Operators of dense pallet warehouses store goods in deep lanes that no truck can enter. They need a battery-powered four-way shuttle robot. It runs under the stored pallets, picks one up, carries it along the lane and then across the aisle without turning, and sets it down. The hall is dry but dusty.

A stopped shuttle blocks its lane, so it must be recoverable from its rear or from the level below. A person at either end must be able to stop it. The load must stay up when power fails.

We build 200 a year as a mid-priced product. We are a machine builder with a sheet-metal and machining shop. Large dedicated tools won't pay back, and two fitters assemble each shuttle.

| Need | Target or limit |
|---|---|
| Pallet | 1,200 mm across the lane by 1,000 mm; 1,500 kg, centred within 50 mm along the lane |
| Speed | at least 1.0 m/s laden, 1.2 m/s empty |
| Emergency stop, laden | within 1 m |
| Pallet lift; change of direction | at most 3 s each |
| Pallet seats in the rack | 160 mm above the lane rail head; raise the pallet at least 15 mm off them |
| Clear width | lane 1,120 mm; cross aisle 1,350 mm |
| Rails, between inner edges | lane 905 mm; cross aisle 1,080 mm; heads 50 mm wide |
| Own mass | at most 380 kg |
| Power | 48 V; 1.5 kW for travel; 6 h between charges |
| Charging dock | two contacts 28 mm apart, centred 70 mm above the cross rail; 30 A |
| Touching an end stop | 0.1 m/s laden, no damage |

## Design

**What 160 mm leaves me**

The pallet seats set the machine's height. The deck has to pass below 160 mm, and the same body has to raise 1,500 kg above it. I budget 300 kg for the shuttle, so 1,800 kg, or 17.7 kN, stands on the rails.

Wheels that swivel would have to leave their rails to turn, so they need a lift as well as a steering drive. I use two fixed wheel sets at right angles. Eight lane wheels sit on the frame. Eight cross wheels sit on two carriers, which move 35 mm up and down. Lowering the carriers raises the body and takes the lane wheels 17 mm off their rail.

Four wheels per direction would put 4.4 kN on each tyre, and there is no height for larger ones. On level rails, eight in tandem pairs carry 2.2 kN each. With the pallet 50 mm off centre, the outer lane tyres see about 2.6 kN. The tyres are 115 mm across and 36 mm wide. With a carrier fully up, its 129 mm guide flanges stop 1.5 mm below the deck sheet, so this wheel size is about the limit.

The cross flanges sit directly behind their tyres. The lane rails are closer together than the lane tyres, so those four flanges are dished. Their cones stand 901 mm apart at the rail head and run in ring grooves in the side members.

**One drive for pallet and wheels**

Upright jacks would need separate sets for bars and carriers, in a body with no height for them. Eccentrics are flat, but a 40 mm stroke needs a 20 mm throw: 15.05 kN × 0.02 m = 300 N m. A horizontal ball screw with ramps does better. The bars rise 40 mm over 100 mm, so the nuts push 15.05 × 0.4 = 6.0 kN. On a 10 mm lead that is 9.6 N m before losses.

Two 25 mm screws, each half left-handed and half right-handed, drive four nuts in mirrored pairs. With a centred load their thrusts cancel inside the screw. Each nut block carries four track rollers on one pin. The inner rollers run in Z-shaped tracks in the bar plates, the outer ones in the carrier plates. This gives three stations:

- inner: bars down, on lane wheels
- middle: bars up, on lane wheels
- outer: bars up, on cross wheels

At each station the rollers stand on a level stretch at least 2 mm long either way, so the load cannot drive the nuts back. The price is that the shuttle always crosses the aisle with its bars up.

The wheel change needs 17.7 × 0.35 = 6.2 kN. An empty shuttle has to run its nuts the whole 245 mm between lane and aisle, which would take 4.9 s with a 10:1 reducer, so I use 5:1. The 750 W motor then gives 2.4 N m × 5 × 0.8 = 9.6 N m, or 6.0 kN at the nuts, and 12 kN at its peak torque. A laden wheel change runs slightly above the rating, for little more than a second. The motor's 3.2 N m brake holds 16 N m at the screws, against the 9.9 N m of a load caught on a ramp. One chain links the reducer to the left screw and another links the two screws. The motor chain pulls about 220 N before losses, against a breaking load of 8.9 kN.

The carrier plates are also the beams between the cross wheels. I make them 20 mm thick in 42CrMo4. With the nuts at the outer station, the weakest place is the 30 mm strip under the outer end of the track: 2.2 kN × 216 mm, plus 7% for an off-centre pallet, gives about 175 MPa. On the ramp the lever is longer, and I expect up to about 210 MPa there, still to be tested. The bar plates are 12 mm thick, with 31 mm of steel above the inner track. They see about 95 MPa under a spread load, and about 235 MPa if it all stands in the middle. Both kinds are laser-cut, then milled and induction-hardened along the tracks.

An off-centre pallet loads the mirrored ramps unevenly. At pick-up about 1 kN per bar is left over lengthways. Hardened 16 mm rods in bronze bushes take it, with 0.25 mm play for the tolerances of their places.

**Sixteen driven wheels, one motor**

A second travel motor would need its own gearbox and servo drive, and the two are never used together. One 1.5 kW motor therefore feeds a bought 10:1 gearbox with two outputs at right angles. Both wheel sets always turn, and the raised one idles. Telescopic universal shafts follow the carriers, swinging 3.4° either way.

Chains from 16 to 20 teeth finish the job: 4.8 × 10 × 0.95 × 1.25 = 57 N m, or 990 N at the treads. If rolling takes 2% of the weight, 640 N is left to accelerate 1,800 kg at 0.35 m/s². Motor speed allows 240 rpm, or 1.45 m/s. I limit laden travel to 1.2 m/s.

All eight wheels of a set are driven, because an empty shuttle barely presses its tyres in and any one may hang free. That means sixteen travel chains, each with its own take-up, and it is the main maintenance burden.

Wheel cores are aluminium; steel would add about 13.5 kg over sixteen. Polyurethane is moulded onto each core, into two ring grooves and twelve flutes, so torque doesn't rest on the bond alone. The tyre and the rubber buffer are the only moulded pieces, and their moulds are small.

**Frame and skin**

At 200 a year, plate work suits the shop. Floor, webs, end members and side members are laser-cut S355. Bearing seats that must agree are bored in one set-up. Side and end members are screwed together first, then reamed for dowels. The rail beds and bridges under the nuts are milled from flat bar. Housings, spacers and axles are turned. The shell is one folded 1.5 mm blank with welded corners.

**Power, stopping and rescue**

A 48 V, 40 Ah pack stands in the middle bay. Every motor and sensor is on the frame, so no cable flexes with a moving link. Looms pass over the carriers on brackets and shelves.

There is a latching stop button at the front and a mushroom at the rear. The drive brakes with 90 × 1.25 = 112 N m, or 1,960 N. That is 1.09 m/s², and 0.66 m from 1.2 m/s. The spring brake alone gives 100 N m and about 0.75 m. Both figures leave out reaction time. If the drive fails to brake after a button is pressed, the spring brake falls only 1.2 s later, after another 1.4 m. The controller must therefore drop it as soon as the drive doesn't slow.

For rescue, sockets in the rear face and the floor let an outside supply run the lift motor and open the travel brake. A towing eye at each end of the floor does the rest.

**Building and servicing it**

Each screw, with its nuts, rails and cam plates, is built on the bench. Both units are hung on the webs, then the gearbox goes in. End members, side members and carriers follow, then wheels, electrics and bars. The battery goes in next, and the shell drops over the bars last. Changing the battery means taking the shell off, which I accept because the dock does the charging.

**Check against the brief**

- Payload 1,500 kg: to be tested. The cam plates hold it at rest, with about 235 MPa at worst against a yield of about 750 MPa. Their fatigue strength and the tyres' loads on uneven rails still have to be worked out; the rest of the load path needs a load test.
- Speed: met, 1.2 m/s laden and 1.45 m/s empty, against 1.0 and 1.2 m/s.
- Emergency stop: 0.66 to 0.75 m plus reaction; to be tested. With a failed drive it is missed, at about 2.2 m, until the brake's delay is cut.
- Lift and direction change: 122.5 mm at 100 mm/s is 1.2 s each, plus starting and stopping. When the shuttle is empty, the bars have to move as well between lane and aisle, and 245 mm takes 2.45 s. That leaves 0.55 s for starting and stopping; to be tested.
- Pallet seats: met for passing below a straight pallet, as the deck is at 143 mm on lane wheels, 17 mm under the seats. The buyer has to say how far a loaded one sags. The raised bars reach 178 mm, 18 mm above them, without load. Tyres, plates and the pallet itself may give at most 3 mm under full load; to be tested.
- Clear widths: met, 1,040 of 1,120 mm over the side buffers in the lane and 1,190 of 1,350 mm over the end buffers in the aisle.
- Rails: met, with 2 mm play per side in the lane and 1.5 mm in the aisle.
- Mass: budget 300 kg. A first sum of the pieces is nearer 340 kg, still inside 380 kg, but it adds about 2% to the laden wheel loads; to be weighed.
- Power: met, 48 V and 1.5 kW.
- Six hours: 1,920 Wh / 320 W = 6.0 h. That uses the whole charge at an assumed mean draw, so there is no reserve. The draw has to be worked out from a duty cycle, and the pack enlarged unless it proves well lower; to be tested.
- Dock: met. Two 16 mm high strips at 28 mm pitch are centred at 70.5 mm, on a 30 A circuit. That is on the cross wheels; on the lane wheels they sit at 53.5 mm, so it must not dock on those.
- End stop, along the lane: ½ × 1,800 × 0.1² = 9 J. The rubber buffers lead everything else by 11 mm and should give about 6.5 mm; to be tested.
- End stop, along the aisle: 9 J again. The guide rollers stand 5 mm out of the sides and would strike first, so each side has two of the same rubber buffers, 15 mm ahead of the rollers. Two share the blow, as at the ends, so they should give the same 6.5 mm; to be tested.
- Load held without power: met by the level tracks and, on a ramp, by the lift brake's 16 N m against 9.9 N m.
- Stops at both ends, and rescue from the rear or below: provided; to be tested in a rack. Through the 5:1 reducer the lift motor draws about 20 A in a laden rescue, the full rating of the socket contacts. They need a higher rating, and the rescue must be tested with a full pallet.
- Dust: sealed wheel bearings and belly guards are fitted, but ball screws and chains run open. Wipers for the nuts have to be specified; to be tested.
- Mid-range price: not costed. The two fitters' hours aren't worked out either; both are needed before release.

design.py (build123d, millimetres) builds the pieces and their assembly, and ends with product, the parts list, where each made piece names the folder of its shop programs. Its other words: bodies: what moves as one, the first standing still; joins: how the copies of a body hold; joints: a tree, each at 0 in the pose drawn; couples: gears, screws, belts and cables; followers: pushed along until they touch; rolls: how it runs on the floor; cables: drawn only; order: each copy with the way it comes from, and how far; show: about six seconds of the product at work; along: threaded on before the wire is fixed; pushed: stays until it is moved on; carries: the load of its use; yearly: how many are made in a year; spec: the ratings, loads, sizes and flows of such a product; drives: what moves each axis; tools: tool points with their payload; tolerances: datums, sizes and fits that matter, by piece. Part 1 of 4:

FILE: design.py
"""Four-way pallet shuttle for 1500 kg. X: cross aisle, Y: storage lane."""

import math

from build123d import *


# Wheels. Off its rails the shuttle stands on the guide flanges, so the rail head lies at RAIL_Z.
WHEEL_D, WHEEL_W, CORE_D, CAP_D = 115, 36, 101, 92
FLANGE_D, FLANGE_T, FLANGE_LEAD, FLANGE_BORE = 129, 7, 4, 79
DISH_D, DISH_BORE, DISH_CONE, DISH_DEPTH = 111, 104, (12, 16), 19  # a lane flange, from the tyre's back; its cone stands 2 inside the lane rail
AXLE_Z = FLANGE_D / 2
RAIL_Z = AXLE_Z - WHEEL_D / 2
CHAIN_PITCH, CHAIN_ROLLER, CHAIN_INSIDE, CHAIN_PLATE, CHAIN_PIN = 9.525, 6.35, 5.72, 8.26, 13.5  # ISO 606 06B-1
INNER_X = 235
TANDEM = 14 * CHAIN_PITCH
OUTER_X = INNER_X + TANDEM
CAP_DOME, CAP_SCREW_R = 4, 25
LANE_CAP_OUT = 1  # stays behind the guide rollers
TYRE_KEYS, TYRE_KEY_W, TYRE_KEY_DEPTH, FLUTES, FLUTE_D = (8, 17), 4, 1.5, 12, 6
CAP_ANGLES = (47, 78, 126, 118)
LANE_Y, LANE_Z = 323, AXLE_Z + 17  # the lane wheels hang 17 above the rail
INNER_Y, TANDEM_Y = LANE_Y - TANDEM, LANE_Y - TANDEM / 2  # the lane wheels stand in tandems too, and both of a tandem are driven

# Shell
LENGTH = 1000
DEPTH = 1150
SHELL_Z, SEAM_Z, DECK_Z = RAIL_Z + 38, RAIL_Z + 78, RAIL_Z + 160
TOP_CHAMFER, CORNER_CHAMFER, LIP = 13, 28, 9
SKIN, SKIN_R, SKIN_K, WELD_GAP = 1.5, 3, 0.43, 0.3
ARCH_R, ARCH_Z, CUSP_Z = 60.5, RAIL_Z + 94, RAIL_Z + 123
DECK_SLOT_W, DECK_SLOT_L, DECK_SLOT_CLIP = 124, 928, 17
LIGHT_L, LIGHT_W = 306, 5
BUTTON_X, BUTTON_Z, BUTTON_D = 111, RAIL_Z + 119, 22
EYE_X, EYE_Z, EYE_D = 45, RAIL_Z + 129, 10
SLANT_X, LASER_Z = 24, RAIL_Z + 135
BLOCK_W, BLOCK_H, BLOCK_T, BLOCK_SCREW_X = 86, 69.5, 20, 35.5
STRIP_L, STRIP_W, STRIP_T, STRIP_PITCH, STRIP_Z = 60, 16, 5, 28, RAIL_Z + 70.5
CORNER_W, CORNER_H, BUFFER_W, BUFFER_OUT, BUFFER_HOLE = 65, SEAM_Z - SHELL_Z, 31, 20, 9
CORNER_L, BUFFER_IN, BUFFER_R, CORNER_WALL, CORNER_FLOOR = 120, 14, 6.5, 30, 10
GUIDE_D, GUIDE_OUT = 40, 5
GUIDE_AT = (GUIDE_OUT - GUIDE_D / 2, 55)  # from the corner of the body
BUFFER_AT = (BUFFER_W / 2 - CORNER_W, CORNER_H - BUFFER_W / 2)  # from under the corner of the body
SIDE_BUFFER_Y = CORNER_L - BUFFER_W / 2 - 2  # from the corner of the body; the rubber stays clear of the shell's edge
CORNER_SCREWS = [(DEPTH / 2 - v, 68) for v in (88, 110)]
SHELL_SCREW = (510, 108)

# Lifting bars
BAR_X, BAR_W, BAR_L, BAR_T, BAR_CLIP = 307.5, 120, 900, 8, 19
BAR_Z = RAIL_Z + 187
POST_Y, POST_D, POST_H, BAR_CAM_X = 300, 44, 25, 39

# Wheel unit, from the wheel's outer face inward
WHEEL_INSET, HUB_FROM, HUB_TO, PLATE_AT = 0.5, 5, 22, 46
AXLE_D, BEARING_D, BEARING_W, HOUSING_D, HOUSING_L = 30, 62, 16, 72, 46
RECESS_D, FLANGE_PCD, SPIGOT_PLAY = 84, 93, 0.12
SPROCKET_L, ROW_A, ROW_B, TOOTH_W = 34, 11, 29.5, 5.3  # the rows leave room for the clips of the connecting links, 3.3 on the side away from the plate
WHEEL_TEETH, DRIVE_TEETH, IDLER_TEETH = 20, 16, 15
SPROCKET_AT = HUB_TO + HOUSING_L
WHEEL_KEY, SPROCKET_KEY = (8, 7, 16), (8, 7, 28)  # DIN 6885 B and A
WHEEL_KEY_AT = (HUB_FROM + HUB_TO) / 2

# Small bearing housing of jackshafts, lane shafts and ball screws
JOURNAL_D, SMALL_BEARING_D, SMALL_BEARING_W = 17, 40, 12
SMALL_HOUSING_D, SMALL_HOUSING_L, SMALL_COLLAR, END_WASHER_T = 50, 30, 8, 5
ECCENTRIC_D, ECCENTRIC_THROW, ECCENTRIC_COLLAR_D, ECCENTRIC_FLATS, ECCENTRIC_LOBE_R = 54, 2, 60, 55, 39
LIFT_KEY, DRIVE_KEY, GEARBOX_KEY = (5, 5, 16), (5, 5, 28), (6, 6, 32)  # DIN 6885 B, A and A
PRESS, SEAT_FIT, SLIP, CLOSE, BOND, LEAD_IN = 0.06, 0.01, 0.03, 0.01, 0.04, 0.5
END_PLAY = 0.05  # a spacer is this much longer than its housing's shoulder, so that the end screw can't load the balls

# Frame
PLATE_T, WEB_T, FLOOR_T, FLOOR_Z = 20, 12, 8, 42
BED_Z = FLOOR_Z + FLOOR_T
CARRIER_Y = DEPTH / 2 - WHEEL_INSET - PLATE_AT - PLATE_T
SIDE_X = LENGTH / 2 - WHEEL_INSET - PLATE_AT - PLATE_T
END_Y, WEB_X, SIDE_END, SIDE_TOP, LOBE_R = 392, 206, 530, 155, 46
END_OUT, END_MID, SIDE_OUT = END_Y + PLATE_T, END_Y + PLATE_T / 2, SIDE_X + PLATE_T
WEB_MID, SIDE_MID = WEB_X + WEB_T / 2, SIDE_X + PLATE_T / 2
BED_W, BED_T, BED_FROM, BED_TO, BED_SCREW_X, RIB_T, RIB_TOP, TONGUE_Z = 60, 12, 19, 465, 18, 9, 68, 46
BRIDGE_W, BRIDGE_Z, WING_Y, WING_SCREW_Y, FOOT_Y, FOOT_SCREW_Y = 36, 36, 44, 33, 52, 42
INNER_FOOT, OUTER_FOOT, OUTER_FOOT_TOP = (WEB_MID - 11, WEB_MID + 11), (392, SIDE_OUT), 47
BRIDGE_STEPS = (INNER_FOOT[1] + 2, OUTER_FOOT[0] - 2)  # the beam ends short of its feet, clear of the lane chains' clips
OPENING_Y, FLOOR_X = 366, BAR_X - BED_W / 2 - 1
END_FOOT_X, WEB_FOOT_Y = (80, 262), (100, 260)
TOW_Y, TOW_D, TOW_W, HOIST_Y = 440, 22, 48, 190
GUARD_T, GUARD_Y = 2, 464
BELLY_SCREWS, CHAIN_GUARD_SCREWS = [(45, 404), (190, 404), (198, 180)], [(SIDE_MID, y) for y in (100, TANDEM_Y, 440)]
SHELF_Z, SHELF_T, SHELF_X, SHELF_Y, SHELF_ARMS, SHELF_ARM_W = 155, 2, (112, 478), (465, 490), (208, 402), 24
CORNER_BOLT_Z, DOWEL_Z, DOWEL_D, WEB_BOLT_Z = (66, 139), 102.5, 12, (80, 135)
GROOVE_D, GROOVE_DEPTH = (DISH_BORE - 4, FLANGE_D + 4), DISH_DEPTH + WHEEL_W - PLATE_AT + 2  # a lane flange runs in it, 2 clear all round

# Lift: each nut runs over a dwell, the bars' ramp, a dwell, the carriers' ramp and a dwell
SCREW_Z, SCREW_D, SCREW_LEAD = 103, 25, 10
BAR_STROKE, WHEEL_STROKE, RAMP, DWELL, MID_DWELL, OVERRUN = 40, 35, 100, 10, 25, 2
NUT_OUT = 334
NUT_TRAVEL = 2 * (RAMP + DWELL) + MID_DWELL
NUT_IN = NUT_OUT - NUT_TRAVEL
STATIONS = (NUT_IN, NUT_IN + NUT_TRAVEL / 2, NUT_OUT)
BAR_ROLLER, CARRIER_ROLLER = (17, 40, 21), (15, 35, 19)  # NUTR17 and NUTR15: bore, outside, width
CARRIER_ROLLER_X, TRACK_PLAY, TRACK_BEND = 68.5, 1, 40
PIN_D, PIN_END, PIN_SCREW_X, FLAG_T = 34, CARRIER_ROLLER_X + CARRIER_ROLLER[2] / 2, 20.5, 8
NUT_D, NUT_L, NUT_FLANGE_T, NUT_SCREW, NUT_FLOAT = 40, 40, 12, 18, 0.5
NUT_BLOCK_W, NUT_BLOCK_FROM, NUT_BLOCK_TO = 2 * BAR_CAM_X - BAR_ROLLER[2], -59, 22
CARRIAGE_H, CARRIAGE_SCREW, CARRIAGE_FLANGE = 28, (24.5, 16), 9
RAIL_L, RAIL_Y, RAIL_PITCH = 320, 212, 60
BAR_CAM_T, BAR_CAM_END, BAR_CAM_LOW, BAR_YOKE_T, BAR_YOKE_SCREW = 12, 363, 76, 12, 12
CARRIER_CAM_X, CARRIER_CAM_T, CARRIER_CAM_END, CARRIER_CAM_LOW, NECK_Z = 71.5, 20, 437, FLOOR_Z + 2, (64, 104)
ARCH_W, ARCH_TOP = 50, 93.5  # where a carrier cam plate straddles the bridge and the lane shaft
ROD_D, ROD_L, BUSH_D, BUSH_L, BUSH_COLLAR, BUSH_PLAY = 16, 103, 20, 22, (24, 2), 0.25
BAR_ROD, CARRIER_ROD_Y, GUIDE_Z, GUIDE_SCREW_Y, GUIDE_OUTSIDE = (42, 377.5), 452, 124, (336, 351), 14
STAY_T, STAY_W, STAY_SCREW_X = 6, 92, 34
STAY_Z = BED_Z + ROD_L - STAY_T
YOKE_Z, YOKE_T, NOSE_W, NOSE_TOP = TONGUE_Z + 2, 28, 44, 80
NECK_SCREW_Z, NOSE_SCREW_X, NOSE_SCREW_Z = (74, 94), 11, (56.5, 73)
CARRIER_LOW, CARRIER_TOP = RAIL_Z + 40, RAIL_Z + 98

# Lift drive: 750 W, 5 to 1, 06B-1 chains
LIFT_TEETH, LIFT_HUB, LIFT_RATIO = 30, 16.5, 5
LIFT_MOTOR_X = 17 * CHAIN_PITCH - BAR_X
MOTOR_PLATE_W, MOTOR_PLATE_T, MOTOR_PLATE_SCREW, MOTOR_PLATE_WAY = 116, 8, (46, 30), 8
REDUCER_PCD, REDUCER_PILOT, REDUCER_L = 70, 50, 95
LIFT_FLANGE, LIFT_PILOT, LIFT_PCD, LIFT_MOTOR_L = 80, 70, 90, 155
LINK_IDLERS, LINK_IDLER_WAY = [(-92, 80), (0, 84), (92, 80)], (77, 100)  # the link chain's lower run loops up over the middle one, which slides
FRONT_HUB_Y = END_Y - SMALL_COLLAR + SMALL_HOUSING_L

# Travel drive: 1.5 kW, 10 to 1 in the gearbox, 20 to 16 in the chains
GEAR_X, GEAR_W, GEAR_FRONT, GEAR_REAR, GEAR_H, TRAVEL_RATIO = 143, 110, -55, 125, 105, 10
CROSS_Z, LANE_SHAFT_Z, LANE_SHAFT_D, INPUT_Y, INPUT_Z = 105, LANE_Z, 20, 70, 103
JACK_Z = CROSS_Z - WHEEL_STROKE / 2
GEAR_FEET = [(x, y) for x in (-30, 30) for y in (-38, 108)]
TRAVEL_FLANGE, TRAVEL_PILOT, TRAVEL_PCD, TRAVEL_MOTOR_L = 100, 95, 115, 230
MOTOR_SHAFT_D, MOTOR_FLANGE_T = 19, 10
NEAR_BALL_Y, FAR_BALL_Y, BALL_D, CUP_D, CUP_BACK = 148, 444, 28, 40, 21
SWING = math.degrees(math.atan2(CROSS_Z - JACK_Z, FAR_BALL_Y - NEAR_BALL_Y))
STUB_Y = CARRIER_Y + PLATE_AT + PLATE_T - SPROCKET_AT
LANE_HUB_X = SIDE_X + PLATE_AT + PLATE_T - SPROCKET_AT
SHAFT_PLUG, WASHER_T = 45, 1.6
CHAIN_IDLER, STUD_L = (15, 32, 9), 16  # its bearing is a 6002
CROSS_IDLER, CROSS_IDLER_WAY = (-160, 98), (75, 100)  # on a new chain, and the ends of its slot
LANE_IDLER, LANE_IDLER_WAY = (110, 99), (96, 133)
TANDEM_IDLER, TANDEM_IDLER_WAY = (TANDEM_Y, 132), (117, 135)  # presses on a lane tandem's chain from above; its screw stays clear of the lane flange
SHOE_Y, SHOE_W, SHOE_T, SHOE_R, SHOE_RIB, SHIM_T = STUB_Y - (ROW_A + ROW_B) / 2, 42, 5, 60, 5.2, 1.5
SHOE_Z, SHOE_SLEEVE_D = NOSE_TOP + SHIM_T, 9

# Electrics
BATTERY_AT, BATTERY_W, BATTERY_L, BATTERY_H, BATTERY_SOCKET, CHARGE_SOCKET = (-42, -214), 320, 300, 106, (-98, 88), 86
BATTERY_EARS = [(x, e * (BATTERY_L / 2 + 8)) for x, e in ((-118, -1), (37, -1), (-46, 1), (102, 1))]  # uneven, so that the pack goes in one way only
TRAY_AT, TRAY_W, TRAY_L, TRAY_T, MOUNT_H = (8, 254), 208, 242, 6, 10
TRAY_Z = BED_Z + MOUNT_H + TRAY_T
TRAY_MOUNTS = [(TRAY_AT[0] + x, TRAY_AT[1] + y) for x in (-95, 95) for y in (-114, 114)]
BOARD_AT, BOARD_W, BOARD_L, BOARD_T, BOARD_GAP, PLUG_H = (30, 197), 72, 96, 1.6, 8, 9
BOARD_PLUGS = {"supply": (-14, 38), "bus": (12, 38), "rescue": (-12, -42), "outputs": [(-27, y) for y in (-22, -4, 14)], "stations": [(27, y) for y in (-22, -4, 14)]}
BOARD_HOLES = [(x * (BOARD_W / 2 - 5), y * (BOARD_L / 2 - 5)) for x in (-1, 1) for y in (-1, 1)]
FOOT_T, EAR = 3, 5
UNITS = {  # place, turn, width, length, height
    "Travel servo drive": ((-77, 224, TRAY_Z), 0, 36, 130, 64),
    "Lift servo drive": ((-36, 224, TRAY_Z), 0, 36, 130, 64),
    "Main contactor": ((-56, 333, TRAY_Z), 0, 44, 40, 52),
    "Controller": ((30, 317, TRAY_Z), 0, 72, 90, 50),
    "Converter": ((94, 202, TRAY_Z), 0, 32, 90, 60),
    "Safety relay": ((94, 311, TRAY_Z), 0, 23, 80, 64),
    "Fuse holder": ((-30, -34, BED_Z), 90, 40, 76, 44),
    "Charge relay": ((54, -29, BED_Z), 90, 30, 40, 44),
    "Rescue relay": ((-177, 70, BED_Z), 0, 44, 60, 50),
    "Code reader": ((-150, -36, BED_Z), 90, 44, 60, 50),
    "Radio module": ((184, 310, BED_Z), 0, 34, 80, 60),
    "Remote receiver": ((184, 195, BED_Z), 0, 34, 56, 44),
}
BRACKET_W, BRACKET_T, BRACKET_Y, BRACKET_Z, BRACKET_SCREW_X = 98, 3, 552, 158, 38
LEG_W, LEG_TOP, LEG_SCREW_Z = 130, 149, (STRIP_Z, 120)
CHEEK_X, CHEEK_T, CHEEK_SCREW_Z = 56, 12, (103, 121)
CHEEK_FOOT, CHEEK_RISER, CHEEK_BRIDGE, CHEEK_LEG = (96, 128), (463, 483), (145, 163), 532  # z, y, z and y: round the chains and the raised carrier
LASER_W, LASER_H, LASER_T, LASER_SCREW = 34, 22, 17, (10, 131)
SLANTS, SLANT_AT, SLANT_W, SLANT_HOLES = (7, 20), (560, 133), 12, [(-9.7, -19), (15.7, -19)]  # degrees upward, y and z of the lenses; the holes from the lens
HOLDER_W, HOLDER_T, HOLDER_Z, HOLDER_SUNK = 2 * SLANT_X - SLANT_W, 16, (113, 151), 5
IO_BOX_Y, IO_BOX_SCREW_X = 452, 38
TRUNK_Z, LINK_Z, WIRE_Z, TRUNK_X = 161, 152, 143, (68, 77, 86)
LOOM_Z, CROSSING_Z = SHELF_Z + SHELF_T + 2, SHELF_Z + SHELF_T + 6
NUT_M5, LUG_T, LUG_L, SPRING_WASHER_T = 4.7, 1, 20, 1.2
SLEEVE_D, SLEEVE_COLLAR, STRIP_SCREW_HEAD = 9, (13, 5.5), 10.4
STOP_D, STOP_OUT, STOP_BLOCK, STOP_AT = 40, 28, 19, (-88, 80)  # on the rear bracket, whose x runs the other way
ISOLATOR_W, ISOLATOR_T, ISOLATOR_KNOB, ISOLATOR_ENTRY, BLOCK_SEAT = 60, 36, 15, (7, 18), 12
ISOLATOR_Z, ISOLATOR_SUNK, ISOLATOR_SCREW_X = SHELL_Z + ISOLATOR_W / 2, 20, 39
ANTENNA_X, FLOOR_SOCKET = 150, (174, -368)

# Metric screws: pitch, clearance hole, socket, ISO 4762 head
PITCH = {3: 0.5, 4: 0.7, 5: 0.8, 6: 1, 8: 1.25, 10: 1.5, 12: 1.75}
CLEARANCE = {3: 3.4, 4: 4.5, 5: 5.5, 6: 6.6, 8: 9, 10: 11}
SOCKET = {3: 2.5, 4: 3, 5: 4, 6: 5, 8: 6, 10: 8}
HEAD = {3: 5.5, 4: 7, 5: 8.5, 6: 10, 8: 13, 10: 16}

X, Y, Z = Vector(1, 0, 0), Vector(0, 1, 0), Vector(0, 0, 1)
BOTH = (-1, 1)
UP, DOWN = (Align.CENTER, Align.CENTER, Align.MIN), (Align.CENTER, Align.CENTER, Align.MAX)
CUT = Mode.SUBTRACT
FRONT, RIGHT, REAR, LEFT = 0, 90, 180, 270
FLIP, TO_FRONT, TO_REAR = Rot(180, 0, 0), Rot(90, 0, 0), Rot(-90, 0, 0)


def at(x, y, z, out=Z):
    """A place whose z axis points out of the face."""
    return Location(Plane((x, y, z), z_dir=out))


def upright(side, distance):
    """An upright plane on one side of the shuttle: x along it, y the height, z outward."""
    return Rot(0, 0, side) * Location(Plane.XZ.offset(distance))


def circle_of(count, pcd, z, out=Z, start=45):
    return [at(*Vector(pcd / 2, 0, z).rotate(Axis.Z, start + 360 * k / count), out) for k in range(count)]


def block(x0, x1, y0, y1, z0, z1, mode=Mode.ADD):
    with Locations(((x0 + x1) / 2, (y0 + y1) / 2, (z0 + z1) / 2)):
        Box(abs(x1 - x0), abs(y1 - y0), abs(z1 - z0), mode=mode)


def round_bar(d, start, end, place=Location(), mode=Mode.ADD):
    with Locations(place * Pos(0, 0, min(start, end))):
        Cylinder(d / 2, abs(end - start), align=UP, mode=mode)


def window(x0, x1, y0, y1, radius, mode=CUT):
    with Locations(((x0 + x1) / 2, (y0 + y1) / 2)):
        RectangleRounded(abs(x1 - x0), abs(y1 - y0), radius, mode=mode)


def drill(places, d, depth):
    with Locations(*places):
        Cylinder(d / 2, depth, align=DOWN, mode=CUT)


def tap(places, size, depth):
    """A blind thread, drilled three pitches deeper."""
    drill(places, size, depth)
    drill(places, round(size - PITCH[size], 1), depth + 3 * PITCH[size])


def countersink(places, size, depth, head=None):
    """For an ISO 10642 head, if no other is given."""
    head = head or 2.24 * size
    drill(places, CLEARANCE[size], depth)
    with Locations(*places):
        Cone(size / 2, head / 2, (head - size) / 2, align=DOWN, mode=CUT)


def counterbore(places, size, depth, sunk):
    drill(places, CLEARANCE[size], depth)
    drill(places, math.ceil(HEAD[size] + 1.5), sunk)


def seat(places, d, depth):
    """A bore with a lead-in."""
    drill(places, d, depth)
    with Locations(*places):
        Cone(d / 2, d / 2 + LEAD_IN, LEAD_IN, align=DOWN, mode=CUT)


def keyseat(key, shaft_d, z):
    """A closed keyseat on the +x side of a shaft along z."""
    width, height, length = key
    with BuildSketch(Plane.YZ.offset(shaft_d / 2 - key_depth(key))) as slot:
        with Locations((0, z)):
            SlotOverall(length, width, rotation=90)
    extrude(slot.sketch, height, mode=CUT)


def open_keyseat(key, shaft_d, z, out):
    """For a square-ended key about z: the seat runs out at the shaft's end, which lies toward out."""
    keyseat((*key[:2], key[2] + 2 * key[0]), shaft_d, z + out * key[0] / 2)


def key_depth(key):
    return {5: 3, 6: 3.5, 8: 4}[key[0]]


def keyway_top(key, bore):
    return bore / 2 + key[1] - key_depth(key) + 0.3


def keyway(key, bore, z0, z1):
    block(0, keyway_top(key, bore), -key[0] / 2, key[0] / 2, z0, z1, CUT)


def key_place(key, shaft_d, z):
    return Pos(shaft_d / 2 - key_depth(key), 0, z)


def half_section(corners):
    """Half the section of a round piece through (diameter, z); a third number chamfers that corner."""
    points = [Vector(c[0] / 2, c[1]) for c in corners]
    outline = []
    for k, (corner, point) in enumerate(zip(corners, points)):
        neighbours = (points[k - 1], points[(k + 1) % len(points)])
        outline += [point + (n - point).normalized() * corner[2] for n in neighbours] if len(corner) > 2 else [point]
    with BuildSketch(Plane.XZ) as section:
        with BuildLine():
            Polyline(outline, close=True)
        make_face()
    return section.sketch


def ring_section(bore, outside, length, edge=0.3):
    return half_section([(bore, 0, edge), (outside, 0, edge), (outside, length, edge), (bore, length, edge)])


def outline(corners):
    """A plate's outline through (x, y); a third number rounds that corner."""
    with BuildSketch() as plate:
        with BuildLine():
            Polyline([c[:2] for c in corners], close=True)
        make_face()
        for radius in sorted({c[2] for c in corners if len(c) > 2}):
            spots = [Vector(c[:2]) for c in corners if c[2:] == (radius,)]
            fillet([v for v in plate.vertices() if any((Vector(v) - s).length < 0.01 for s in spots)], radius)
    return plate.sketch


def symmetric(half):
    return [*half, *[(-c[0], *c[1:]) for c in reversed(half)]]


def lobe_roots(sketch, centres, radius):
    """The corners where round lobes meet a plate's straight edges."""
    return [v for v in sketch.vertices() if any(abs((Vector(v) - Vector(c)).length - radius) < 0.01 and abs(v.Y - c[1]) > 1 for c in centres)]


# ---------------------------------------------------------------- Shell

FOLD = 45
SKIN_OUT = SKIN_R + SKIN
SETBACK = SKIN_OUT * math.tan(math.radians(FOLD / 2))
ALLOWANCE = math.radians(FOLD) * (SKIN_R + SKIN_K * SKIN)
DECK_INSET = TOP_CHAMFER + SETBACK
WALL_TOP = DECK_Z - TOP_CHAMFER - SETBACK
PANELS = (TOP_CHAMFER * math.sqrt(2) - 2 * SETBACK, WALL_TOP - SHELL_Z - LIP - SETBACK, LIP * math.sqrt(2) - SETBACK)  # chamfer, wall, lip
FOLD_STARTS = [k * ALLOWANCE + sum(PANELS[:k]) for k in range(3)]
CORNER_MID = ((LENGTH - CORNER_CHAMFER) / 2, (DEPTH - CORNER_CHAMFER) / 2)
SKIRTS = [  # kind, half length, middle of the wall, turn
    ("front", LENGTH / 2 - CORNER_CHAMFER, (0, -DEPTH / 2), FRONT),
    ("rear", LENGTH / 2 - CORNER_CHAMFER, (0, DEPTH / 2), REAR),
    ("side", DEPTH / 2 - CORNER_CHAMFER, (LENGTH / 2, 0), RIGHT),
    ("side", DEPTH / 2 - CORNER_CHAMFER, (-LENGTH / 2, 0), LEFT),
    *[("corner", CORNER_CHAMFER / math.sqrt(2), (x * CORNER_MID[0], y * CORNER_MID[1]), turn) for x, y, turn in ((1, -1, 45), (1, 1, 135), (-1, 1, 225), (-1, -1, 315))],
]


def skirt_root(middle, turn):
    """Where a skirt leaves the flat of the deck: x along the fold, -y outward."""
    return Pos(*middle) * Rot(0, 0, turn) * Pos(0, DECK_INSET)


def unfolded(z):
    """The y in a skirt's flat of a height on its wall."""
    return z - WALL_TOP - FOLD_STARTS[1] - ALLOWANCE


def deck_sketch():
    with BuildSketch() as slot:
        Rectangle(DECK_SLOT_W, DECK_SLOT_L)
        chamfer(slot.vertices(), DECK_SLOT_CLIP)
    with BuildSketch() as deck:
        Rectangle(LENGTH - 2 * DECK_INSET, DEPTH - 2 * DECK_INSET)
        chamfer(deck.vertices(), CORNER_CHAMFER - DECK_INSET * (2 - math.sqrt(2)))
        with GridLocations(2 * BAR_X, 0, 2, 1):
            add(slot.sketch, mode=CUT)
    return deck.sketch


def skirt_sketch(kind, half):
    """The flat of one skirt: chamfer, wall and lip. Its ends meet the next skirts in welded, dressed seams."""
    slope = math.sin(math.radians(FOLD))
    insets = (DECK_INSET, DECK_INSET - SKIN_R * slope, DECK_INSET - (SKIN_R + PANELS[0]) * slope, SKIN)
    lines = (0, ALLOWANCE, FOLD_STARTS[1], FOLD_STARTS[1] + ALLOWANCE)
    edge = [(half - inset * math.tan(math.radians(FOLD / 2)) - WELD_GAP, -y) for inset, y in zip(insets, lines)]
    seam, hem = unfolded(SEAM_Z + 0.5), -(FOLD_STARTS[2] + ALLOWANCE + PANELS[2])
    edge.append((edge[-1][0], seam))
    if kind != "corner":
        reach = DEPTH / 2 - CORNER_L - 0.5 if kind == "side" else OUTER_X
        edge += [(reach, seam), (reach, hem)]
    pair, arch_z = ((INNER_Y, LANE_Y), LANE_Z) if kind == "side" else ((INNER_X, OUTER_X), ARCH_Z)
    with BuildSketch() as skirt:
        add(outline(symmetric(edge)))
        if kind != "corner":
            with Locations(*[(s * x, unfolded(arch_z) - 60) for s in BOTH for x in pair]):
                SlotCenterToCenter(120, 2 * ARCH_R, rotation=90, mode=CUT)
            for s in BOTH:
                window(s * pair[0], s * pair[1], hem - 5, unfolded(arch_z + CUSP_Z - ARCH_Z), 1)
            with Locations((0, -ALLOWANCE - PANELS[0] / 2)):
                SlotOverall(LIGHT_L, LIGHT_W, mode=CUT)
            with Locations((0, unfolded(LASER_Z))):
                SlotOverall(24, 10, mode=CUT)
        if kind in ("front", "rear"):  # the rear has the front's sensors, and a wider bay for isolator and stop button
            bay = (-BLOCK_W / 2 - 1, BLOCK_W / 2 + 1) if kind == "front" else (STOP_AT[0] - STOP_D / 2 - 10, ISOLATOR_SCREW_X + 9)
            window(*bay, hem - 5, unfolded(SHELL_Z + BLOCK_H + 1), 3)
            with Locations(*[(s * EYE_X, unfolded(EYE_Z)) for s in BOTH]):
                Circle(EYE_D / 2, mode=CUT)
            with Locations(*[(s * SLANT_X, unfolded(EYE_Z)) for s in BOTH]):
                SlotOverall(18, 7, rotation=90, mode=CUT)
            with Locations(*[(x, unfolded(BUTTON_Z)) for x in (-BUTTON_X if kind == "front" else -ANTENNA_X, BUTTON_X)]):
                Circle(BUTTON_D / 2 + 0.15, mode=CUT)
        if kind == "side":
            with Locations(*[(s * SHELL_SCREW[0], unfolded(SHELL_SCREW[1])) for s in BOTH]):
                Circle(3, mode=CUT)
    return skirt.sketch


def folded(flat):
    """A skirt folded down from its flat, three times by 45 degrees, with the inner face of the deck at z = 0."""
    band = lambda a, b: (flat & Face.make_rect(2 * DEPTH, b - a, Plane((0, -(a + b) / 2, 0))) or Compound()).faces()
    turn = lambda angle: Pos(0, 0, -SKIN_R) * Rot(angle, 0, 0) * Pos(0, 0, SKIN_R)
    strip = lambda x0, x1, z0, z1: Wire.make_polygon([(x0, 0, z0), (x1, 0, z0), (x1, 0, z1), (x0, 0, z1)])
    place, solids = Location(), []
    for start, panel in zip(FOLD_STARTS, PANELS):
        bend = Solid.revolve(Face(strip(-DEPTH, DEPTH, 0, SKIN)), FOLD, Axis((0, 0, -SKIN_R), X))
        for face in band(start, start + ALLOWANCE):
            spans = [[v.X for v in face.vertices() if abs(v.Y + y) < 0.001] for y in (start, start + ALLOWANCE)]
            ends = [turn(angle) * strip(min(xs), max(xs), -SKIN, 2 * SKIN) for angle, xs in zip((0, FOLD), spans)]
            solids += [place * s for s in (bend & Solid.make_loft(ends, ruled=True)).solids()]
        place *= turn(FOLD)
        solids += [place * Pos(0, start + ALLOWANCE) * Solid.extrude(face, Z * SKIN) for face in band(start + ALLOWANCE, start + ALLOWANCE + panel)]
        place *= Pos(0, -panel)
    return solids


def make_shell():
    skirts = [skirt_root(middle, turn) * s for kind, half, middle, turn in SKIRTS for s in folded(skirt_sketch(kind, half))]
    with BuildPart() as shell:
        extrude(deck_sketch(), SKIN, dir=Z)
        add(skirts)
    return shell.part


def make_diffuser():
    """Its rib stands in the shell's slot, its back is bonded inside the chamfer."""
    with BuildPart() as diffuser:
        with BuildSketch():
            RectangleRounded(LIGHT_L + 10, 12, 2)
        extrude(amount=-2.5)
        with BuildSketch():
            SlotOverall(LIGHT_L - 0.4, LIGHT_W - 0.4)
        extrude(amount=SKIN + 1)
    return diffuser.part


def make_right_corner():
    """Origin under the corner of the body. It carries a buffer with a sensor behind it, a guide roller and a second buffer on the side."""
    inner, relief = SIDE_OUT - LENGTH / 2, BUFFER_AT[0] + 8.5
    plan = [(-CORNER_W, 0), (-CORNER_CHAMFER, 0), (0, CORNER_CHAMFER), (0, CORNER_L), (inner, CORNER_L), (inner, 52), (relief, 44, 8.5), (relief, CORNER_WALL, 8.5), (-CORNER_W, CORNER_WALL)]
    with BuildPart() as corner:
        extrude(outline(plan), CORNER_H, dir=Z)
        outer = [e for e in corner.edges().group_by(Axis.Z)[0] if e.center().Y < CORNER_CHAMFER and e.center().X > 1 - CORNER_W or e.center().X > -0.1]
        chamfer(outer, LIP)
        with BuildSketch(Plane.XY.offset(CORNER_H - BUFFER_W)):
            window(-CORNER_W - 10, BUFFER_W - CORNER_W + 0.2, -10, BUFFER_IN, BUFFER_R, Mode.ADD)
            window(-BUFFER_IN, 10, SIDE_BUFFER_Y - BUFFER_W / 2 - 0.2, CORNER_L + 10, BUFFER_R, Mode.ADD)
        extrude(amount=BUFFER_W, mode=CUT)
        with BuildSketch(Plane.XY.offset(CORNER_FLOOR)):
            with Locations((GUIDE_AT[0] + 20, GUIDE_AT[1])):
                SlotCenterToCenter(40, GUIDE_D + 4)
        extrude(amount=CORNER_H, mode=CUT)
        drill([at(*GUIDE_AT, CORNER_FLOOR)], 8, CORNER_FLOOR)
        drill([at(BUFFER_AT[0], BUFFER_IN, BUFFER_AT[1], -Y)], 8, CORNER_WALL - BUFFER_IN + 3)  # M8 x 1 for the sensor
        tap([at(inner, DEPTH / 2 - y, z - SHELL_Z, -X) for y, z in CORNER_SCREWS], 8, 14)
    return corner.part


def make_left_corner():
    right = make_right_corner()
    with BuildPart() as corner:
        mirror(right, Plane.YZ)
    return corner.part


def make_corner_buffer():
    """Natural rubber of 70 Shore A, bonded into its corner piece; at the ends a sensor looks through it. z outward from the body's face."""
    with BuildPart() as buffer:
        Box(BUFFER_W, BUFFER_W, BUFFER_IN, align=DOWN)
        chamfer(buffer.edges().filter_by(Axis.Y).group_by(Axis.Z)[0], 4.5)  # clears the round corner of its pocket
        with BuildSketch():
            RectangleRounded(BUFFER_W, BUFFER_W, 3)
        extrude(amount=BUFFER_OUT, taper=3)
        fillet(buffer.edges().group_by(Axis.Z)[-1], 1)
        Hole(BUFFER_HOLE / 2)
        drill([at(0, 0, -BUFFER_IN, -Z)], 15, 5)  # for the sensor's lock nut
    return buffer.part


def make_charging_block():
    """x along the face, y the height about the strips' middle."""
    with BuildPart() as insulator:
        with BuildSketch():
            window(-BLOCK_W / 2, BLOCK_W / 2, SHELL_Z - STRIP_Z, SHELL_Z + BLOCK_H - STRIP_Z, 2.5, Mode.ADD)
        extrude(amount=BLOCK_T)
        with BuildSketch(Plane.XY.offset(BLOCK_T)):
            with GridLocations(0, STRIP_PITCH, 1, 2):
                RectangleRounded(STRIP_L + 0.4, STRIP_W + 0.4, 2.2)
        extrude(amount=2 - STRIP_T, mode=CUT)
        drill([at(0, s * STRIP_PITCH / 2, BLOCK_T) for s in BOTH], SLEEVE_D + 0.2, BLOCK_T)
        counterbore([at(s * BLOCK_SCREW_X, 0, BLOCK_T) for s in BOTH], 5, BLOCK_T, BLOCK_T - BLOCK_SEAT)
    return insulator.part


def make_charging_strip():
    with BuildPart() as strip:
        with BuildSketch():
            RectangleRounded(STRIP_L, STRIP_W, 2)
        extrude(amount=STRIP_T)
        countersink([at(0, 0, STRIP_T)], 5, STRIP_T, STRIP_SCREW_HEAD)
    return strip.part


def make_contact_sleeve():
    """Carries the charging current from a strip's back to its lug, so that the screw clamps nothing but metal."""
    (collar_d, collar), length = SLEEVE_COLLAR, BLOCK_T + 2 - STRIP_T
    with BuildPart() as contact:
        revolve(half_section([(CLEARANCE[5], -collar), (collar_d, -collar, 0.3), (collar_d, 0), (SLEEVE_D, 0), (SLEEVE_D, length, 0.3), (CLEARANCE[5], length)]), Axis.Z)
    return contact.part


def panel_bracket(contacts):
    """Its leg lies on two cheeks behind the face, and a tongue of it holds the laser."""
    arm, foot, t = BRACKET_Y - END_Y, SHELL_Z - BRACKET_Z, BRACKET_T
    on_leg = lambda x, z: at(x, 0, z - BRACKET_Z, -Y)
    with BuildPart() as bracket:
        with BuildSketch(Plane.YZ):
            add(outline([(arm, 0), (0, 0, 2 * t), (0, foot), (t, foot), (t, -t, t), (arm, -t)]))
        extrude(amount=BRACKET_W / 2, both=True)
        block(-LEG_W / 2, LEG_W / 2, 0, t, foot, LEG_TOP - BRACKET_Z)
        block(-SLANT_X - SLANT_W / 2 - 1, SLANT_X + SLANT_W / 2 + 1, 0, 26, HOLDER_Z[0] + 1 - BRACKET_Z, 0, CUT)
        block(-LASER_W / 2, LASER_W / 2, 0, t, HOLDER_Z[0] - BRACKET_Z, LASER_Z - BRACKET_Z)
        with BuildSketch():
            window(-20, 20, BRACKET_Y - IO_BOX_Y - 30, BRACKET_Y - IO_BOX_Y + 30, 4, Mode.ADD)
            with Locations(*[(s * BRACKET_SCREW_X, BRACKET_Y - END_MID) for s in BOTH]):
                SlotCenterToCenter(3, CLEARANCE[6], rotation=90)
        extrude(amount=-t, mode=CUT)
        drill([at(s * IO_BOX_SCREW_X, BRACKET_Y - IO_BOX_Y, 0) for s in BOTH], CLEARANCE[4], t)
        drill([on_leg(s * LASER_SCREW[0], LASER_SCREW[1]) for s in BOTH], CLEARANCE[4], t)
        drill([on_leg(s * EYE_X, EYE_Z) for s in BOTH], 8, t)
        drill([on_leg(s * CHEEK_X, z) for s in BOTH for z in LEG_SCREW_Z], 7, t)
        if contacts:
            drill([on_leg(s * BLOCK_SCREW_X, STRIP_Z) for s in BOTH], CLEARANCE[5], t)
            drill([on_leg(0, STRIP_Z + s * STRIP_PITCH / 2) for s in BOTH], 18, t)
        else:
            block(STOP_AT[0] - STOP_D / 2 - 4, -LEG_W / 2, 0, t, foot, SHELL_Z + BLOCK_H - BRACKET_Z)
            block(-ISOLATOR_W / 2 - 1, ISOLATOR_W / 2 + 1, 0, t, foot, foot + ISOLATOR_W + 1, CUT)
            drill([on_leg(s * ISOLATOR_SCREW_X, ISOLATOR_Z) for s in BOTH], CLEARANCE[5], t)
            drill([on_leg(*STOP_AT)], BUTTON_D + 0.3, t)
    return bracket.part


def make_front_bracket():
    return panel_bracket(True)


def make_rear_bracket():
    return panel_bracket(False)


def make_bracket_cheek():
    """Takes the docking force from a bracket's leg over the carrier into the end member."""
    (low, high), (near, far), (under, top), face, tip = CHEEK_FOOT, CHEEK_RISER, CHEEK_BRIDGE, BRACKET_Y - BRACKET_T, SHELL_Z + 5
    with BuildPart() as cheek:
        with BuildSketch():
            add(outline([(END_OUT, low), (far, low, 12), (far, under, 6), (CHEEK_LEG, under, 3), (CHEEK_LEG, tip, 3), (face, tip, 3), (face, top, 6), (near, top, 12), (near, high, 6), (END_OUT, high)]))
            for z in (STRIP_Z + s * STRIP_PITCH / 2 for s in BOTH):
                window(face - 9, face + 9, z - 4, z + 8, 3)
        extrude(amount=CHEEK_T)
        tap([at(END_OUT, z, CHEEK_T / 2, -X) for z in CHEEK_SCREW_Z], 6, 12)
        tap([at(face, z, CHEEK_T / 2, X) for z in LEG_SCREW_Z], 6, 11)
    return cheek.part


def slant_place(s):
    """The lens of the left or right inclined sensor, z along its beam, from the middle of a bracket's leg."""
    return Pos(s * SLANT_X, SLANT_AT[1], SLANT_AT[0] - BRACKET_Y) * Rot(-SLANTS[s > 0], 0, 0)


def make_sensor_holder():
    """Lies behind a bracket's tongue."""
    back = -BRACKET_T - HOLDER_T
    with BuildPart() as holder:
        block(-HOLDER_W / 2, HOLDER_W / 2, *HOLDER_Z, back, -BRACKET_T)
        counterbore([at(s * LASER_SCREW[0], LASER_SCREW[1], back, -Z) for s in BOTH], 4, HOLDER_T, HOLDER_SUNK)
        tap([slant_place(s) * at(-s * SLANT_W / 2, *hole, X * s) for s in BOTH for hole in SLANT_HOLES], 3, 9)
    return holder.part


# ---------------------------------------------------------------- Frame

QUARTERS = [(s, e) for s in BOTH for e in BOTH]  # left front, left rear, right front, right rear
FLOOR_FEET = [*[(s * x, e * END_MID) for e in BOTH for s in BOTH for x in END_FOOT_X], *[(s * WEB_MID, e * y) for s, e in QUARTERS for y in WEB_FOOT_Y]]
BAR_RODS = [(s * (BAR_X - BAR_ROD[0]), e * BAR_ROD[1]) for s, e in QUARTERS]
CARRIER_RODS = [(s * BAR_X, e * CARRIER_ROD_Y) for s, e in QUARTERS]
RAIL_HOLES = [(k - 2.5) * RAIL_PITCH for k in range(6)]
BRIDGE_FEET = [(x, e * FOOT_SCREW_Y) for x in (WEB_MID, SIDE_MID) for e in BOTH]
GEARBOX_FEET = [(GEAR_X + x, y) for x, y in GEAR_FEET]
BATTERY_FEET = [(BATTERY_AT[0] + x, BATTERY_AT[1] + y) for x, y in BATTERY_EARS]
BELLY_FEET, CHAIN_GUARD_FEET = ([(s * x, e * y) for s, e in QUARTERS for x, y in screws] for screws in (BELLY_SCREWS, CHAIN_GUARD_SCREWS))


def idler_slot(x, way):
    with Locations((x, sum(way) / 2)):
        SlotCenterToCenter(way[1] - way[0], CLEARANCE[8], rotation=90, mode=CUT)


def unit_place(name):
    return Pos(*UNITS[name][0]) * Rot(0, 0, UNITS[name][1])


def unit_feet(level):
    """The screws of the electric units that stand at one level."""
    return [tuple((unit_place(name) * Pos(0, s * (u[3] / 2 + EAR))).position)[:2] for name, u in UNITS.items() if u[0][2] == level for s in BOTH]


def make_floor_plate():
    """The bay between the webs. Battery and tray cover its windows; a tongue at each end is a towing eye."""
    edge, notch, tip = INNER_FOOT[1], INNER_FOOT[0] - 1, TOW_Y + TOW_W / 2
    quarter = [(notch, FOOT_Y + 1, 1), (edge, FOOT_Y + 1, 2), (edge, OPENING_Y, 4), (FLOOR_X, OPENING_Y, 2), (FLOOR_X, END_OUT, 2), (TOW_W / 2, END_OUT, 10), (TOW_W / 2, tip, 20)]
    with BuildPart() as floor:
        with BuildSketch():
            add(outline(symmetric([*[(x, -y, r) for x, y, r in reversed(quarter)], *quarter])))
            with Locations(*[(0, e * TOW_Y) for e in BOTH]):
                Circle(TOW_D / 2, mode=CUT)
            with Locations(BATTERY_AT), GridLocations(BATTERY_W / 2 - 20, 0, 2, 1):
                RectangleRounded(BATTERY_W / 2 - 50, BATTERY_L - 50, 15, mode=CUT)
            with Locations(TRAY_AT):
                RectangleRounded(TRAY_W - 50, TRAY_L - 50, 15, mode=CUT)
            with Locations(UNITS["Code reader"][0][:2]):
                Circle(15, mode=CUT)
            with Locations(FLOOR_SOCKET):
                Circle(BUTTON_D / 2 + 0.25, mode=CUT)
        extrude(amount=FLOOR_T)
        countersink([at(*p, 0, -Z) for p in FLOOR_FEET + BAR_RODS], 8, FLOOR_T)
        drill([at(*p, FLOOR_T) for p in GEARBOX_FEET], CLEARANCE[8], FLOOR_T)  # the gearbox finds its place on the lane shafts before its screws are tightened
        drill([at(*p, FLOOR_T) for p in BATTERY_FEET], 6, FLOOR_T)
        drill([at(*p, FLOOR_T) for p in BELLY_FEET], 5, FLOOR_T)
        drill([at(*p, FLOOR_T) for p in TRAY_MOUNTS + unit_feet(BED_Z)], 4, FLOOR_T)
    return floor.part


def make_rail_bed():
    """A channel that carries a profile rail from the bridge to an end member; its tongue carries a guide rod. x from the screw, y outward."""
    half, low = BED_W / 2, BED_Z - BED_T
    with BuildPart() as bed:
        block(-half, half, BED_FROM, BED_TO, low, BED_Z)
        for s in BOTH:
            block(s * (half - RIB_T), s * half, WING_Y + 3, END_Y - 1, BED_Z, RIB_TOP)
        block(-half, half, END_OUT + 1, BED_TO, TONGUE_Z, BED_Z, CUT)
        countersink([at(0, RAIL_Y + y, low, -Z) for y in RAIL_HOLES], 6, BED_T)
        countersink([at(s * BED_SCREW_X, y, low, -Z) for s in BOTH for y in (WING_SCREW_Y, END_MID)], 8, BED_T)
        drill([at(0, CARRIER_ROD_Y, low, -Z)], CLEARANCE[8], BED_T)  # the rod finds its place in the yoke's bush before its screw is tightened
    return bed.part


def make_bridge():
    """Spans from a web to a side member under the lane shaft; the inner ends of two rail beds hang under its wings."""
    beam, wings = BRIDGE_W / 2, (BAR_X - BED_W / 2, BAR_X + BED_W / 2)
    half = [(INNER_FOOT[0], FOOT_Y, 2), (INNER_FOOT[1], FOOT_Y, 2), (INNER_FOOT[1], beam, 8.5), (wings[0], beam, 8.5), (wings[0], WING_Y, 2), (wings[1], WING_Y, 2),
            (wings[1], beam, 8.5), (OUTER_FOOT[0], beam, 8.5), (OUTER_FOOT[0], FOOT_Y, 2), (OUTER_FOOT[1], FOOT_Y, 2)]
    with BuildPart() as bridge:
        with BuildSketch(Plane.XY.offset(BRIDGE_Z)):
            add(outline([*[(x, -y, r) for x, y, r in half], *reversed(half)]))
        extrude(amount=RIB_TOP - BRIDGE_Z)
        for foot in ((INNER_FOOT[0], BRIDGE_STEPS[0]), OUTER_FOOT):
            block(*foot, -FOOT_Y, FOOT_Y, BED_Z, RIB_TOP, CUT)
        block(BRIDGE_STEPS[1], SIDE_X - 1, -FOOT_Y, FOOT_Y, OUTER_FOOT_TOP, RIB_TOP, CUT)  # under the lane chains
        for e in BOTH:
            block(wings[0] - 10, wings[1] + 10, e * beam, e * WING_Y, BRIDGE_Z, BED_Z, CUT)
        drill([at(BAR_X + s * BED_SCREW_X, e * WING_SCREW_Y, RIB_TOP) for s, e in QUARTERS], 8, RIB_TOP - BED_Z)
        countersink([at(*p, BRIDGE_Z, -Z) for p in BRIDGE_FEET], 8, BED_Z - BRIDGE_Z)
    return bridge.part

def end_member(way, bore):
    """way: 1 at the front, -1 at the rear, where x runs the other way."""
    top, under_bar, saddle = DECK_Z - SKIN, BAR_Z - BAR_STROKE - 2, BRACKET_Z - BRACKET_T
    gap, stay, notch = BAR_W / 2 + 3, STAY_W / 2 + 1, TRUNK_X[2] + 7
    inner, outer = (x + s * (SHELF_ARM_W / 2 + 4) for x, s in zip(SHELF_ARMS, BOTH))
    half = [(SIDE_X, BED_Z), (SIDE_X, top), (outer, top), (outer, SHELF_Z, 2), (BAR_X + gap, SHELF_Z), (BAR_X + gap, under_bar, 2), (BAR_X + stay, under_bar), (BAR_X + stay, STAY_Z, 0.5),
            (BAR_X - stay, STAY_Z, 0.5), (BAR_X - stay, under_bar), (BAR_X - gap, under_bar, 2), (BAR_X - gap, SHELF_Z), (inner, SHELF_Z, 2), (inner, top), (notch, top), (notch, saddle, 2)]
    motor = way * LIFT_MOTOR_X
    with BuildPart() as member:
        with BuildSketch():
            add(outline(symmetric(half)))
            for s, e in QUARTERS:
                x = s * BAR_X + e * CARRIER_CAM_X
                window(x - CARRIER_CAM_T / 2 - 2, x + CARRIER_CAM_T / 2 + 2, NECK_Z[0] - 2, NECK_Z[1] + WHEEL_STROKE + 2, 3)
            with Locations((way * GEAR_X, CROSS_Z)):
                SlotCenterToCenter(WHEEL_STROKE, CUP_D + 4, rotation=90, mode=CUT)
            window(*((-192, -110) if way > 0 else (-40, 40)), 70, 128, 12)
            if way < 0:
                window(motor - 28, motor + 28, SCREW_Z - 26, SCREW_Z + 26, 12)
            else:
                idler_slot(LINK_IDLERS[1][0], LINK_IDLER_WAY)
        extrude(amount=PLATE_T)
        seat([at(s * BAR_X, SCREW_Z, *((0, -Z) if way > 0 else (PLATE_T, Z))) for s in BOTH], bore, PLATE_T)
        drill([at(s * WEB_MID, z, PLATE_T) for s in BOTH for z in WEB_BOLT_Z], CLEARANCE[8], PLATE_T)
        drill([at(s * CHEEK_X, z, PLATE_T) for s in BOTH for z in CHEEK_SCREW_Z], CLEARANCE[6], PLATE_T)
        tap([at(s * x, BED_Z, PLATE_T / 2, -Y) for s in BOTH for x in END_FOOT_X], 8, 14)
        tap([at(s * BAR_X + e * BED_SCREW_X, BED_Z, PLATE_T / 2, -Y) for s, e in QUARTERS], 8, 20)
        tap([at(s * BAR_X + e * STAY_SCREW_X, STAY_Z, PLATE_T / 2, Y) for s, e in QUARTERS], 6, 12)
        tap([at(s * SIDE_X, z, PLATE_T / 2, X * s) for s in BOTH for z in CORNER_BOLT_Z], 10, 19)
        drill([at(s * SIDE_X, DOWEL_Z, PLATE_T / 2, X * s) for s in BOTH], DOWEL_D, 18)  # drilled and reamed through the side member, once that is screwed on
        tap([at(s * BRACKET_SCREW_X, saddle, PLATE_T / 2, Y) for s in BOTH], 6, 11)
        tap([at(s * x, SHELF_Z, PLATE_T / 2, Y) for s in BOTH for x in SHELF_ARMS], 5, 8)
        if way < 0:
            drill([at(motor + s * MOTOR_PLATE_SCREW[0], SCREW_Z + e * MOTOR_PLATE_SCREW[1], PLATE_T) for s, e in QUARTERS], 6, PLATE_T)
        else:
            drill([at(*p, PLATE_T) for p in LINK_IDLERS[::2]], CLEARANCE[8], PLATE_T)
    return member.part


def make_front_member():
    return end_member(1, SMALL_HOUSING_D)


def make_rear_member():
    return end_member(-1, SMALL_BEARING_D)


def make_side_member():
    axles, notch = [(s * y, LANE_Z) for s in BOTH for y in (INNER_Y, LANE_Y)], FOOT_Y + 20
    half = [(notch, BED_Z), (notch + FLOOR_T, FLOOR_Z), (GUARD_Y - FLOOR_T, FLOOR_Z), (GUARD_Y, BED_Z), (SIDE_END, BED_Z, 4), (SIDE_END, 122, 4), (450, 122, 10), (END_OUT + 8, SIDE_TOP, 10)]
    with BuildPart() as member:
        with BuildSketch() as plate:
            add(outline(symmetric(half)))
            with Locations(*axles):
                Circle(LOBE_R)
            fillet(lobe_roots(plate, axles, LOBE_R), 10)
            for s in BOTH:
                window(s * 56, s * 94, 68, 138, 14)
                idler_slot(s * LANE_IDLER[0], LANE_IDLER_WAY)
                idler_slot(s * TANDEM_IDLER[0], TANDEM_IDLER_WAY)
        extrude(amount=PLATE_T)
        with BuildSketch(Plane.XY.offset(PLATE_T)):
            with Locations(*[(s * LANE_Y, LANE_Z) for s in BOTH]):
                Circle(GROOVE_D[1] / 2)
                Circle(GROOVE_D[0] / 2, mode=CUT)
        extrude(amount=-GROOVE_DEPTH, mode=CUT)
        seat([at(*p, PLATE_T) for p in axles], HOUSING_D, PLATE_T)
        seat([at(0, LANE_SHAFT_Z, PLATE_T)], SMALL_HOUSING_D, PLATE_T)
        counterbore([at(s * END_MID, z, PLATE_T) for s in BOTH for z in CORNER_BOLT_Z], 10, PLATE_T, 11)
        drill([at(s * END_MID, DOWEL_Z, PLATE_T) for s in BOTH], DOWEL_D, PLATE_T)  # reamed with the end members at assembly
        drill([at(s * y, z, PLATE_T) for s in BOTH for y, z in CORNER_SCREWS], CLEARANCE[8], PLATE_T)
        drill([at(s * LASER_SCREW[0], LASER_SCREW[1], PLATE_T) for s in BOTH], CLEARANCE[4], PLATE_T)
        tap([at(s * SHELL_SCREW[0], SHELL_SCREW[1], PLATE_T) for s in BOTH], 5, 10)
        tap([at(s * FOOT_SCREW_Y, BED_Z, PLATE_T / 2, -Y) for s in BOTH], 8, 18)
        tap([at(s * y, FLOOR_Z, PLATE_T / 2, -Y) for s in BOTH for x, y in CHAIN_GUARD_SCREWS], 5, 9)
        tap([at(s * HOIST_Y, SIDE_TOP, PLATE_T / 2, Y) for s in BOTH], 12, 24)  # for four DIN 580 eye bolts, with the shell off
    return member.part


def make_web():
    """Its upper edge carries the deck."""
    with BuildPart() as web:
        with BuildSketch():
            add(outline(symmetric([(END_Y, BED_Z), (END_Y, DECK_Z - SKIN)])))
            with Locations((0, LANE_SHAFT_Z)):
                Circle(15, mode=CUT)
            for s in BOTH:
                window(s * 108, s * 193, 76, 138, 12)
                window(s * 230, s * 315, 76, 138, 12)
                with Locations((s * sum(GUIDE_SCREW_Y) / 2, GUIDE_Z + BUSH_L / 2)):  # the screws of a bar guide and their driver pass here, with the bars up
                    SlotCenterToCenter(GUIDE_SCREW_Y[1] - GUIDE_SCREW_Y[0], 14, mode=CUT)
        extrude(amount=WEB_T)
        drill([at(s * y, SCREW_Z, WEB_T) for s in BOTH for y in STATIONS], 12, WEB_T)  # M12 x 1 for the station switches; the web goes in either way round
        tap([at(s * y, BED_Z, WEB_T / 2, -Y) for s in BOTH for y in (FOOT_SCREW_Y, *WEB_FOOT_Y)], 8, 18)
        tap([at(s * END_Y, z, WEB_T / 2, X * s) for s in BOTH for z in WEB_BOLT_Z], 8, 17)
    return web.part


def make_motor_plate():
    """Its slots tension the motor chain."""
    with BuildPart() as plate:
        with BuildSketch():
            RectangleRounded(MOTOR_PLATE_W, 96, 4)
            Circle(REDUCER_PILOT / 2 + 0.2, mode=CUT)
            with GridLocations(2 * MOTOR_PLATE_SCREW[0], 2 * MOTOR_PLATE_SCREW[1], 2, 2):
                SlotCenterToCenter(MOTOR_PLATE_WAY, 7, mode=CUT)
        extrude(amount=MOTOR_PLATE_T)
        countersink(circle_of(4, REDUCER_PCD, MOTOR_PLATE_T), 6, MOTOR_PLATE_T)
    return plate.part


def guard(corners, screws):
    with BuildPart() as sheet:
        with BuildSketch():
            add(outline([(*corner, 2) for corner in corners]))
            with Locations(*screws):
                Circle(3, mode=CUT)
        extrude(amount=GUARD_T)
    return sheet.part


def guard_edge(s):
    """The edge of a guard along one side of a rail bed, from the bridge outward, with a notch into which a bar cam plate dips."""
    bed, cam = BAR_X + s * (BED_W / 2 + 1), BAR_X + s * (BAR_CAM_X + BAR_CAM_T / 2 + 2)
    return [(bed, BRIDGE_W / 2 + 10), (bed, 160), (cam, 160), (cam, OPENING_Y), (bed, OPENING_Y), (bed, GUARD_Y)]


def make_belly_guard():
    """Covers the inner side of a lift bay and a quarter of the lift chains from below."""
    foot, inside, tow = INNER_FOOT[1] + 2, WEB_X - 16, TOW_W / 2 + 1
    return guard([(foot, BRIDGE_W / 2 + 10), *guard_edge(-1), (tow, GUARD_Y), (tow, END_Y + 3), (inside, END_Y + 3), (inside, FOOT_Y + 2), (foot, FOOT_Y + 2)], BELLY_SCREWS)


def make_chain_guard():
    """Covers the outer side of a lift bay and its lane chain from below; its tabs reach under the side member between the wheels."""
    foot, wheels, tab, lip = OUTER_FOOT[0] - 2, SIDE_X - 2.5, SIDE_OUT - 1, LENGTH / 2 - LIP - 3
    arch, (near, far), end = INNER_Y - ARCH_R, (TANDEM_Y - 25, TANDEM_Y + 10), CHAIN_GUARD_SCREWS[2][1] - 30
    return guard([(foot, BRIDGE_W / 2 + 10), *guard_edge(1), (tab, GUARD_Y), (tab, end), (wheels, end), (wheels, far), (tab, far), (tab, near),
                  (wheels, near), (wheels, arch), (lip, arch), (lip, FOOT_Y + 2), (foot, FOOT_Y + 2)], CHAIN_GUARD_SCREWS)


def make_cable_shelf():
    """Keeps the sensor looms off the moving carrier and its chains; ties sit in the notches."""
    with BuildPart() as shelf:
        with BuildSketch():
            window(*SHELF_X, *SHELF_Y, 4, Mode.ADD)
            for x in SHELF_ARMS:
                window(x - SHELF_ARM_W / 2, x + SHELF_ARM_W / 2, END_Y + 2, SHELF_Y[1] - 8, 4, Mode.ADD)
            with Locations(*[(x, END_MID) for x in SHELF_ARMS]):
                Circle(3, mode=CUT)
            with Locations(*[(x, y) for x in (130, 240, 370, 440) for y in SHELF_Y]):
                Circle(2.5, mode=CUT)
        extrude(amount=SHELF_T)
    return shelf.part


def make_electrics_tray():
    local = lambda points: [at(x - TRAY_AT[0], y - TRAY_AT[1], TRAY_T) for x, y in points]
    with BuildPart() as tray:
        with BuildSketch():
            RectangleRounded(TRAY_W, TRAY_L, 6)
        extrude(amount=TRAY_T)
        drill(local(TRAY_MOUNTS), CLEARANCE[4], TRAY_T)
        drill(local(unit_feet(TRAY_Z)), 4, TRAY_T)
        drill(local((BOARD_AT[0] + x, BOARD_AT[1] + y) for x, y in BOARD_HOLES), 3, TRAY_T)
    return tray.part


def make_interface_board():
    with BuildPart() as board:
        with BuildSketch():
            RectangleRounded(BOARD_W, BOARD_L, 3)
            with Locations(*BOARD_HOLES):
                Circle(1.6, mode=CUT)
        extrude(amount=BOARD_T)
    return board.part


# ---------------------------------------------------------------- Wheels; z outward from the wheel's face


def tyre_keys():
    """The ring grooves by which the core holds its tyre."""
    return [half_section([(d, -z + s * TYRE_KEY_W / 2) for d, s in ((CORE_D, -1), (CORE_D, 1), (CORE_D - 2 * TYRE_KEY_DEPTH, 1), (CORE_D - 2 * TYRE_KEY_DEPTH, -1))]) for z in TYRE_KEYS]


def tyre_flutes():
    """Flutes along the core, from its back to the inner groove, pass the torque to the tyre by their form."""
    return circle_of(FLUTES, CORE_D - 2 * TYRE_KEY_DEPTH + FLUTE_D, -WHEEL_W, -Z, 0)


def make_wheel_core():
    with BuildPart() as core:
        revolve(half_section([(AXLE_D, -HUB_TO, LEAD_IN), (RECESS_D, -HUB_TO), (RECESS_D, -WHEEL_W, LEAD_IN), (CORE_D, -WHEEL_W), (CORE_D, 0),
                              (CAP_D, 0, 0.3), (CAP_D, -3), (38, -3), (38, -HUB_FROM), (AXLE_D, -HUB_FROM, LEAD_IN)]), Axis.Z)
        revolve(half_section([(39, -HUB_TO), (RECESS_D - 2, -HUB_TO), (RECESS_D - 2, 1.5 - HUB_TO), (39, 1.5 - HUB_TO)]), Axis.Z, mode=CUT)  # clears the housing
        revolve(tyre_keys(), Axis.Z, mode=CUT)
        drill(tyre_flutes(), FLUTE_D, WHEEL_W - TYRE_KEYS[1])
        keyway(WHEEL_KEY, AXLE_D, -HUB_TO, 0)
        tap(circle_of(2, 2 * CAP_SCREW_R, -3, start=90), 3, 7)
        tap(circle_of(4, FLANGE_PCD, -WHEEL_W, -Z), 4, 11)
    return core.part
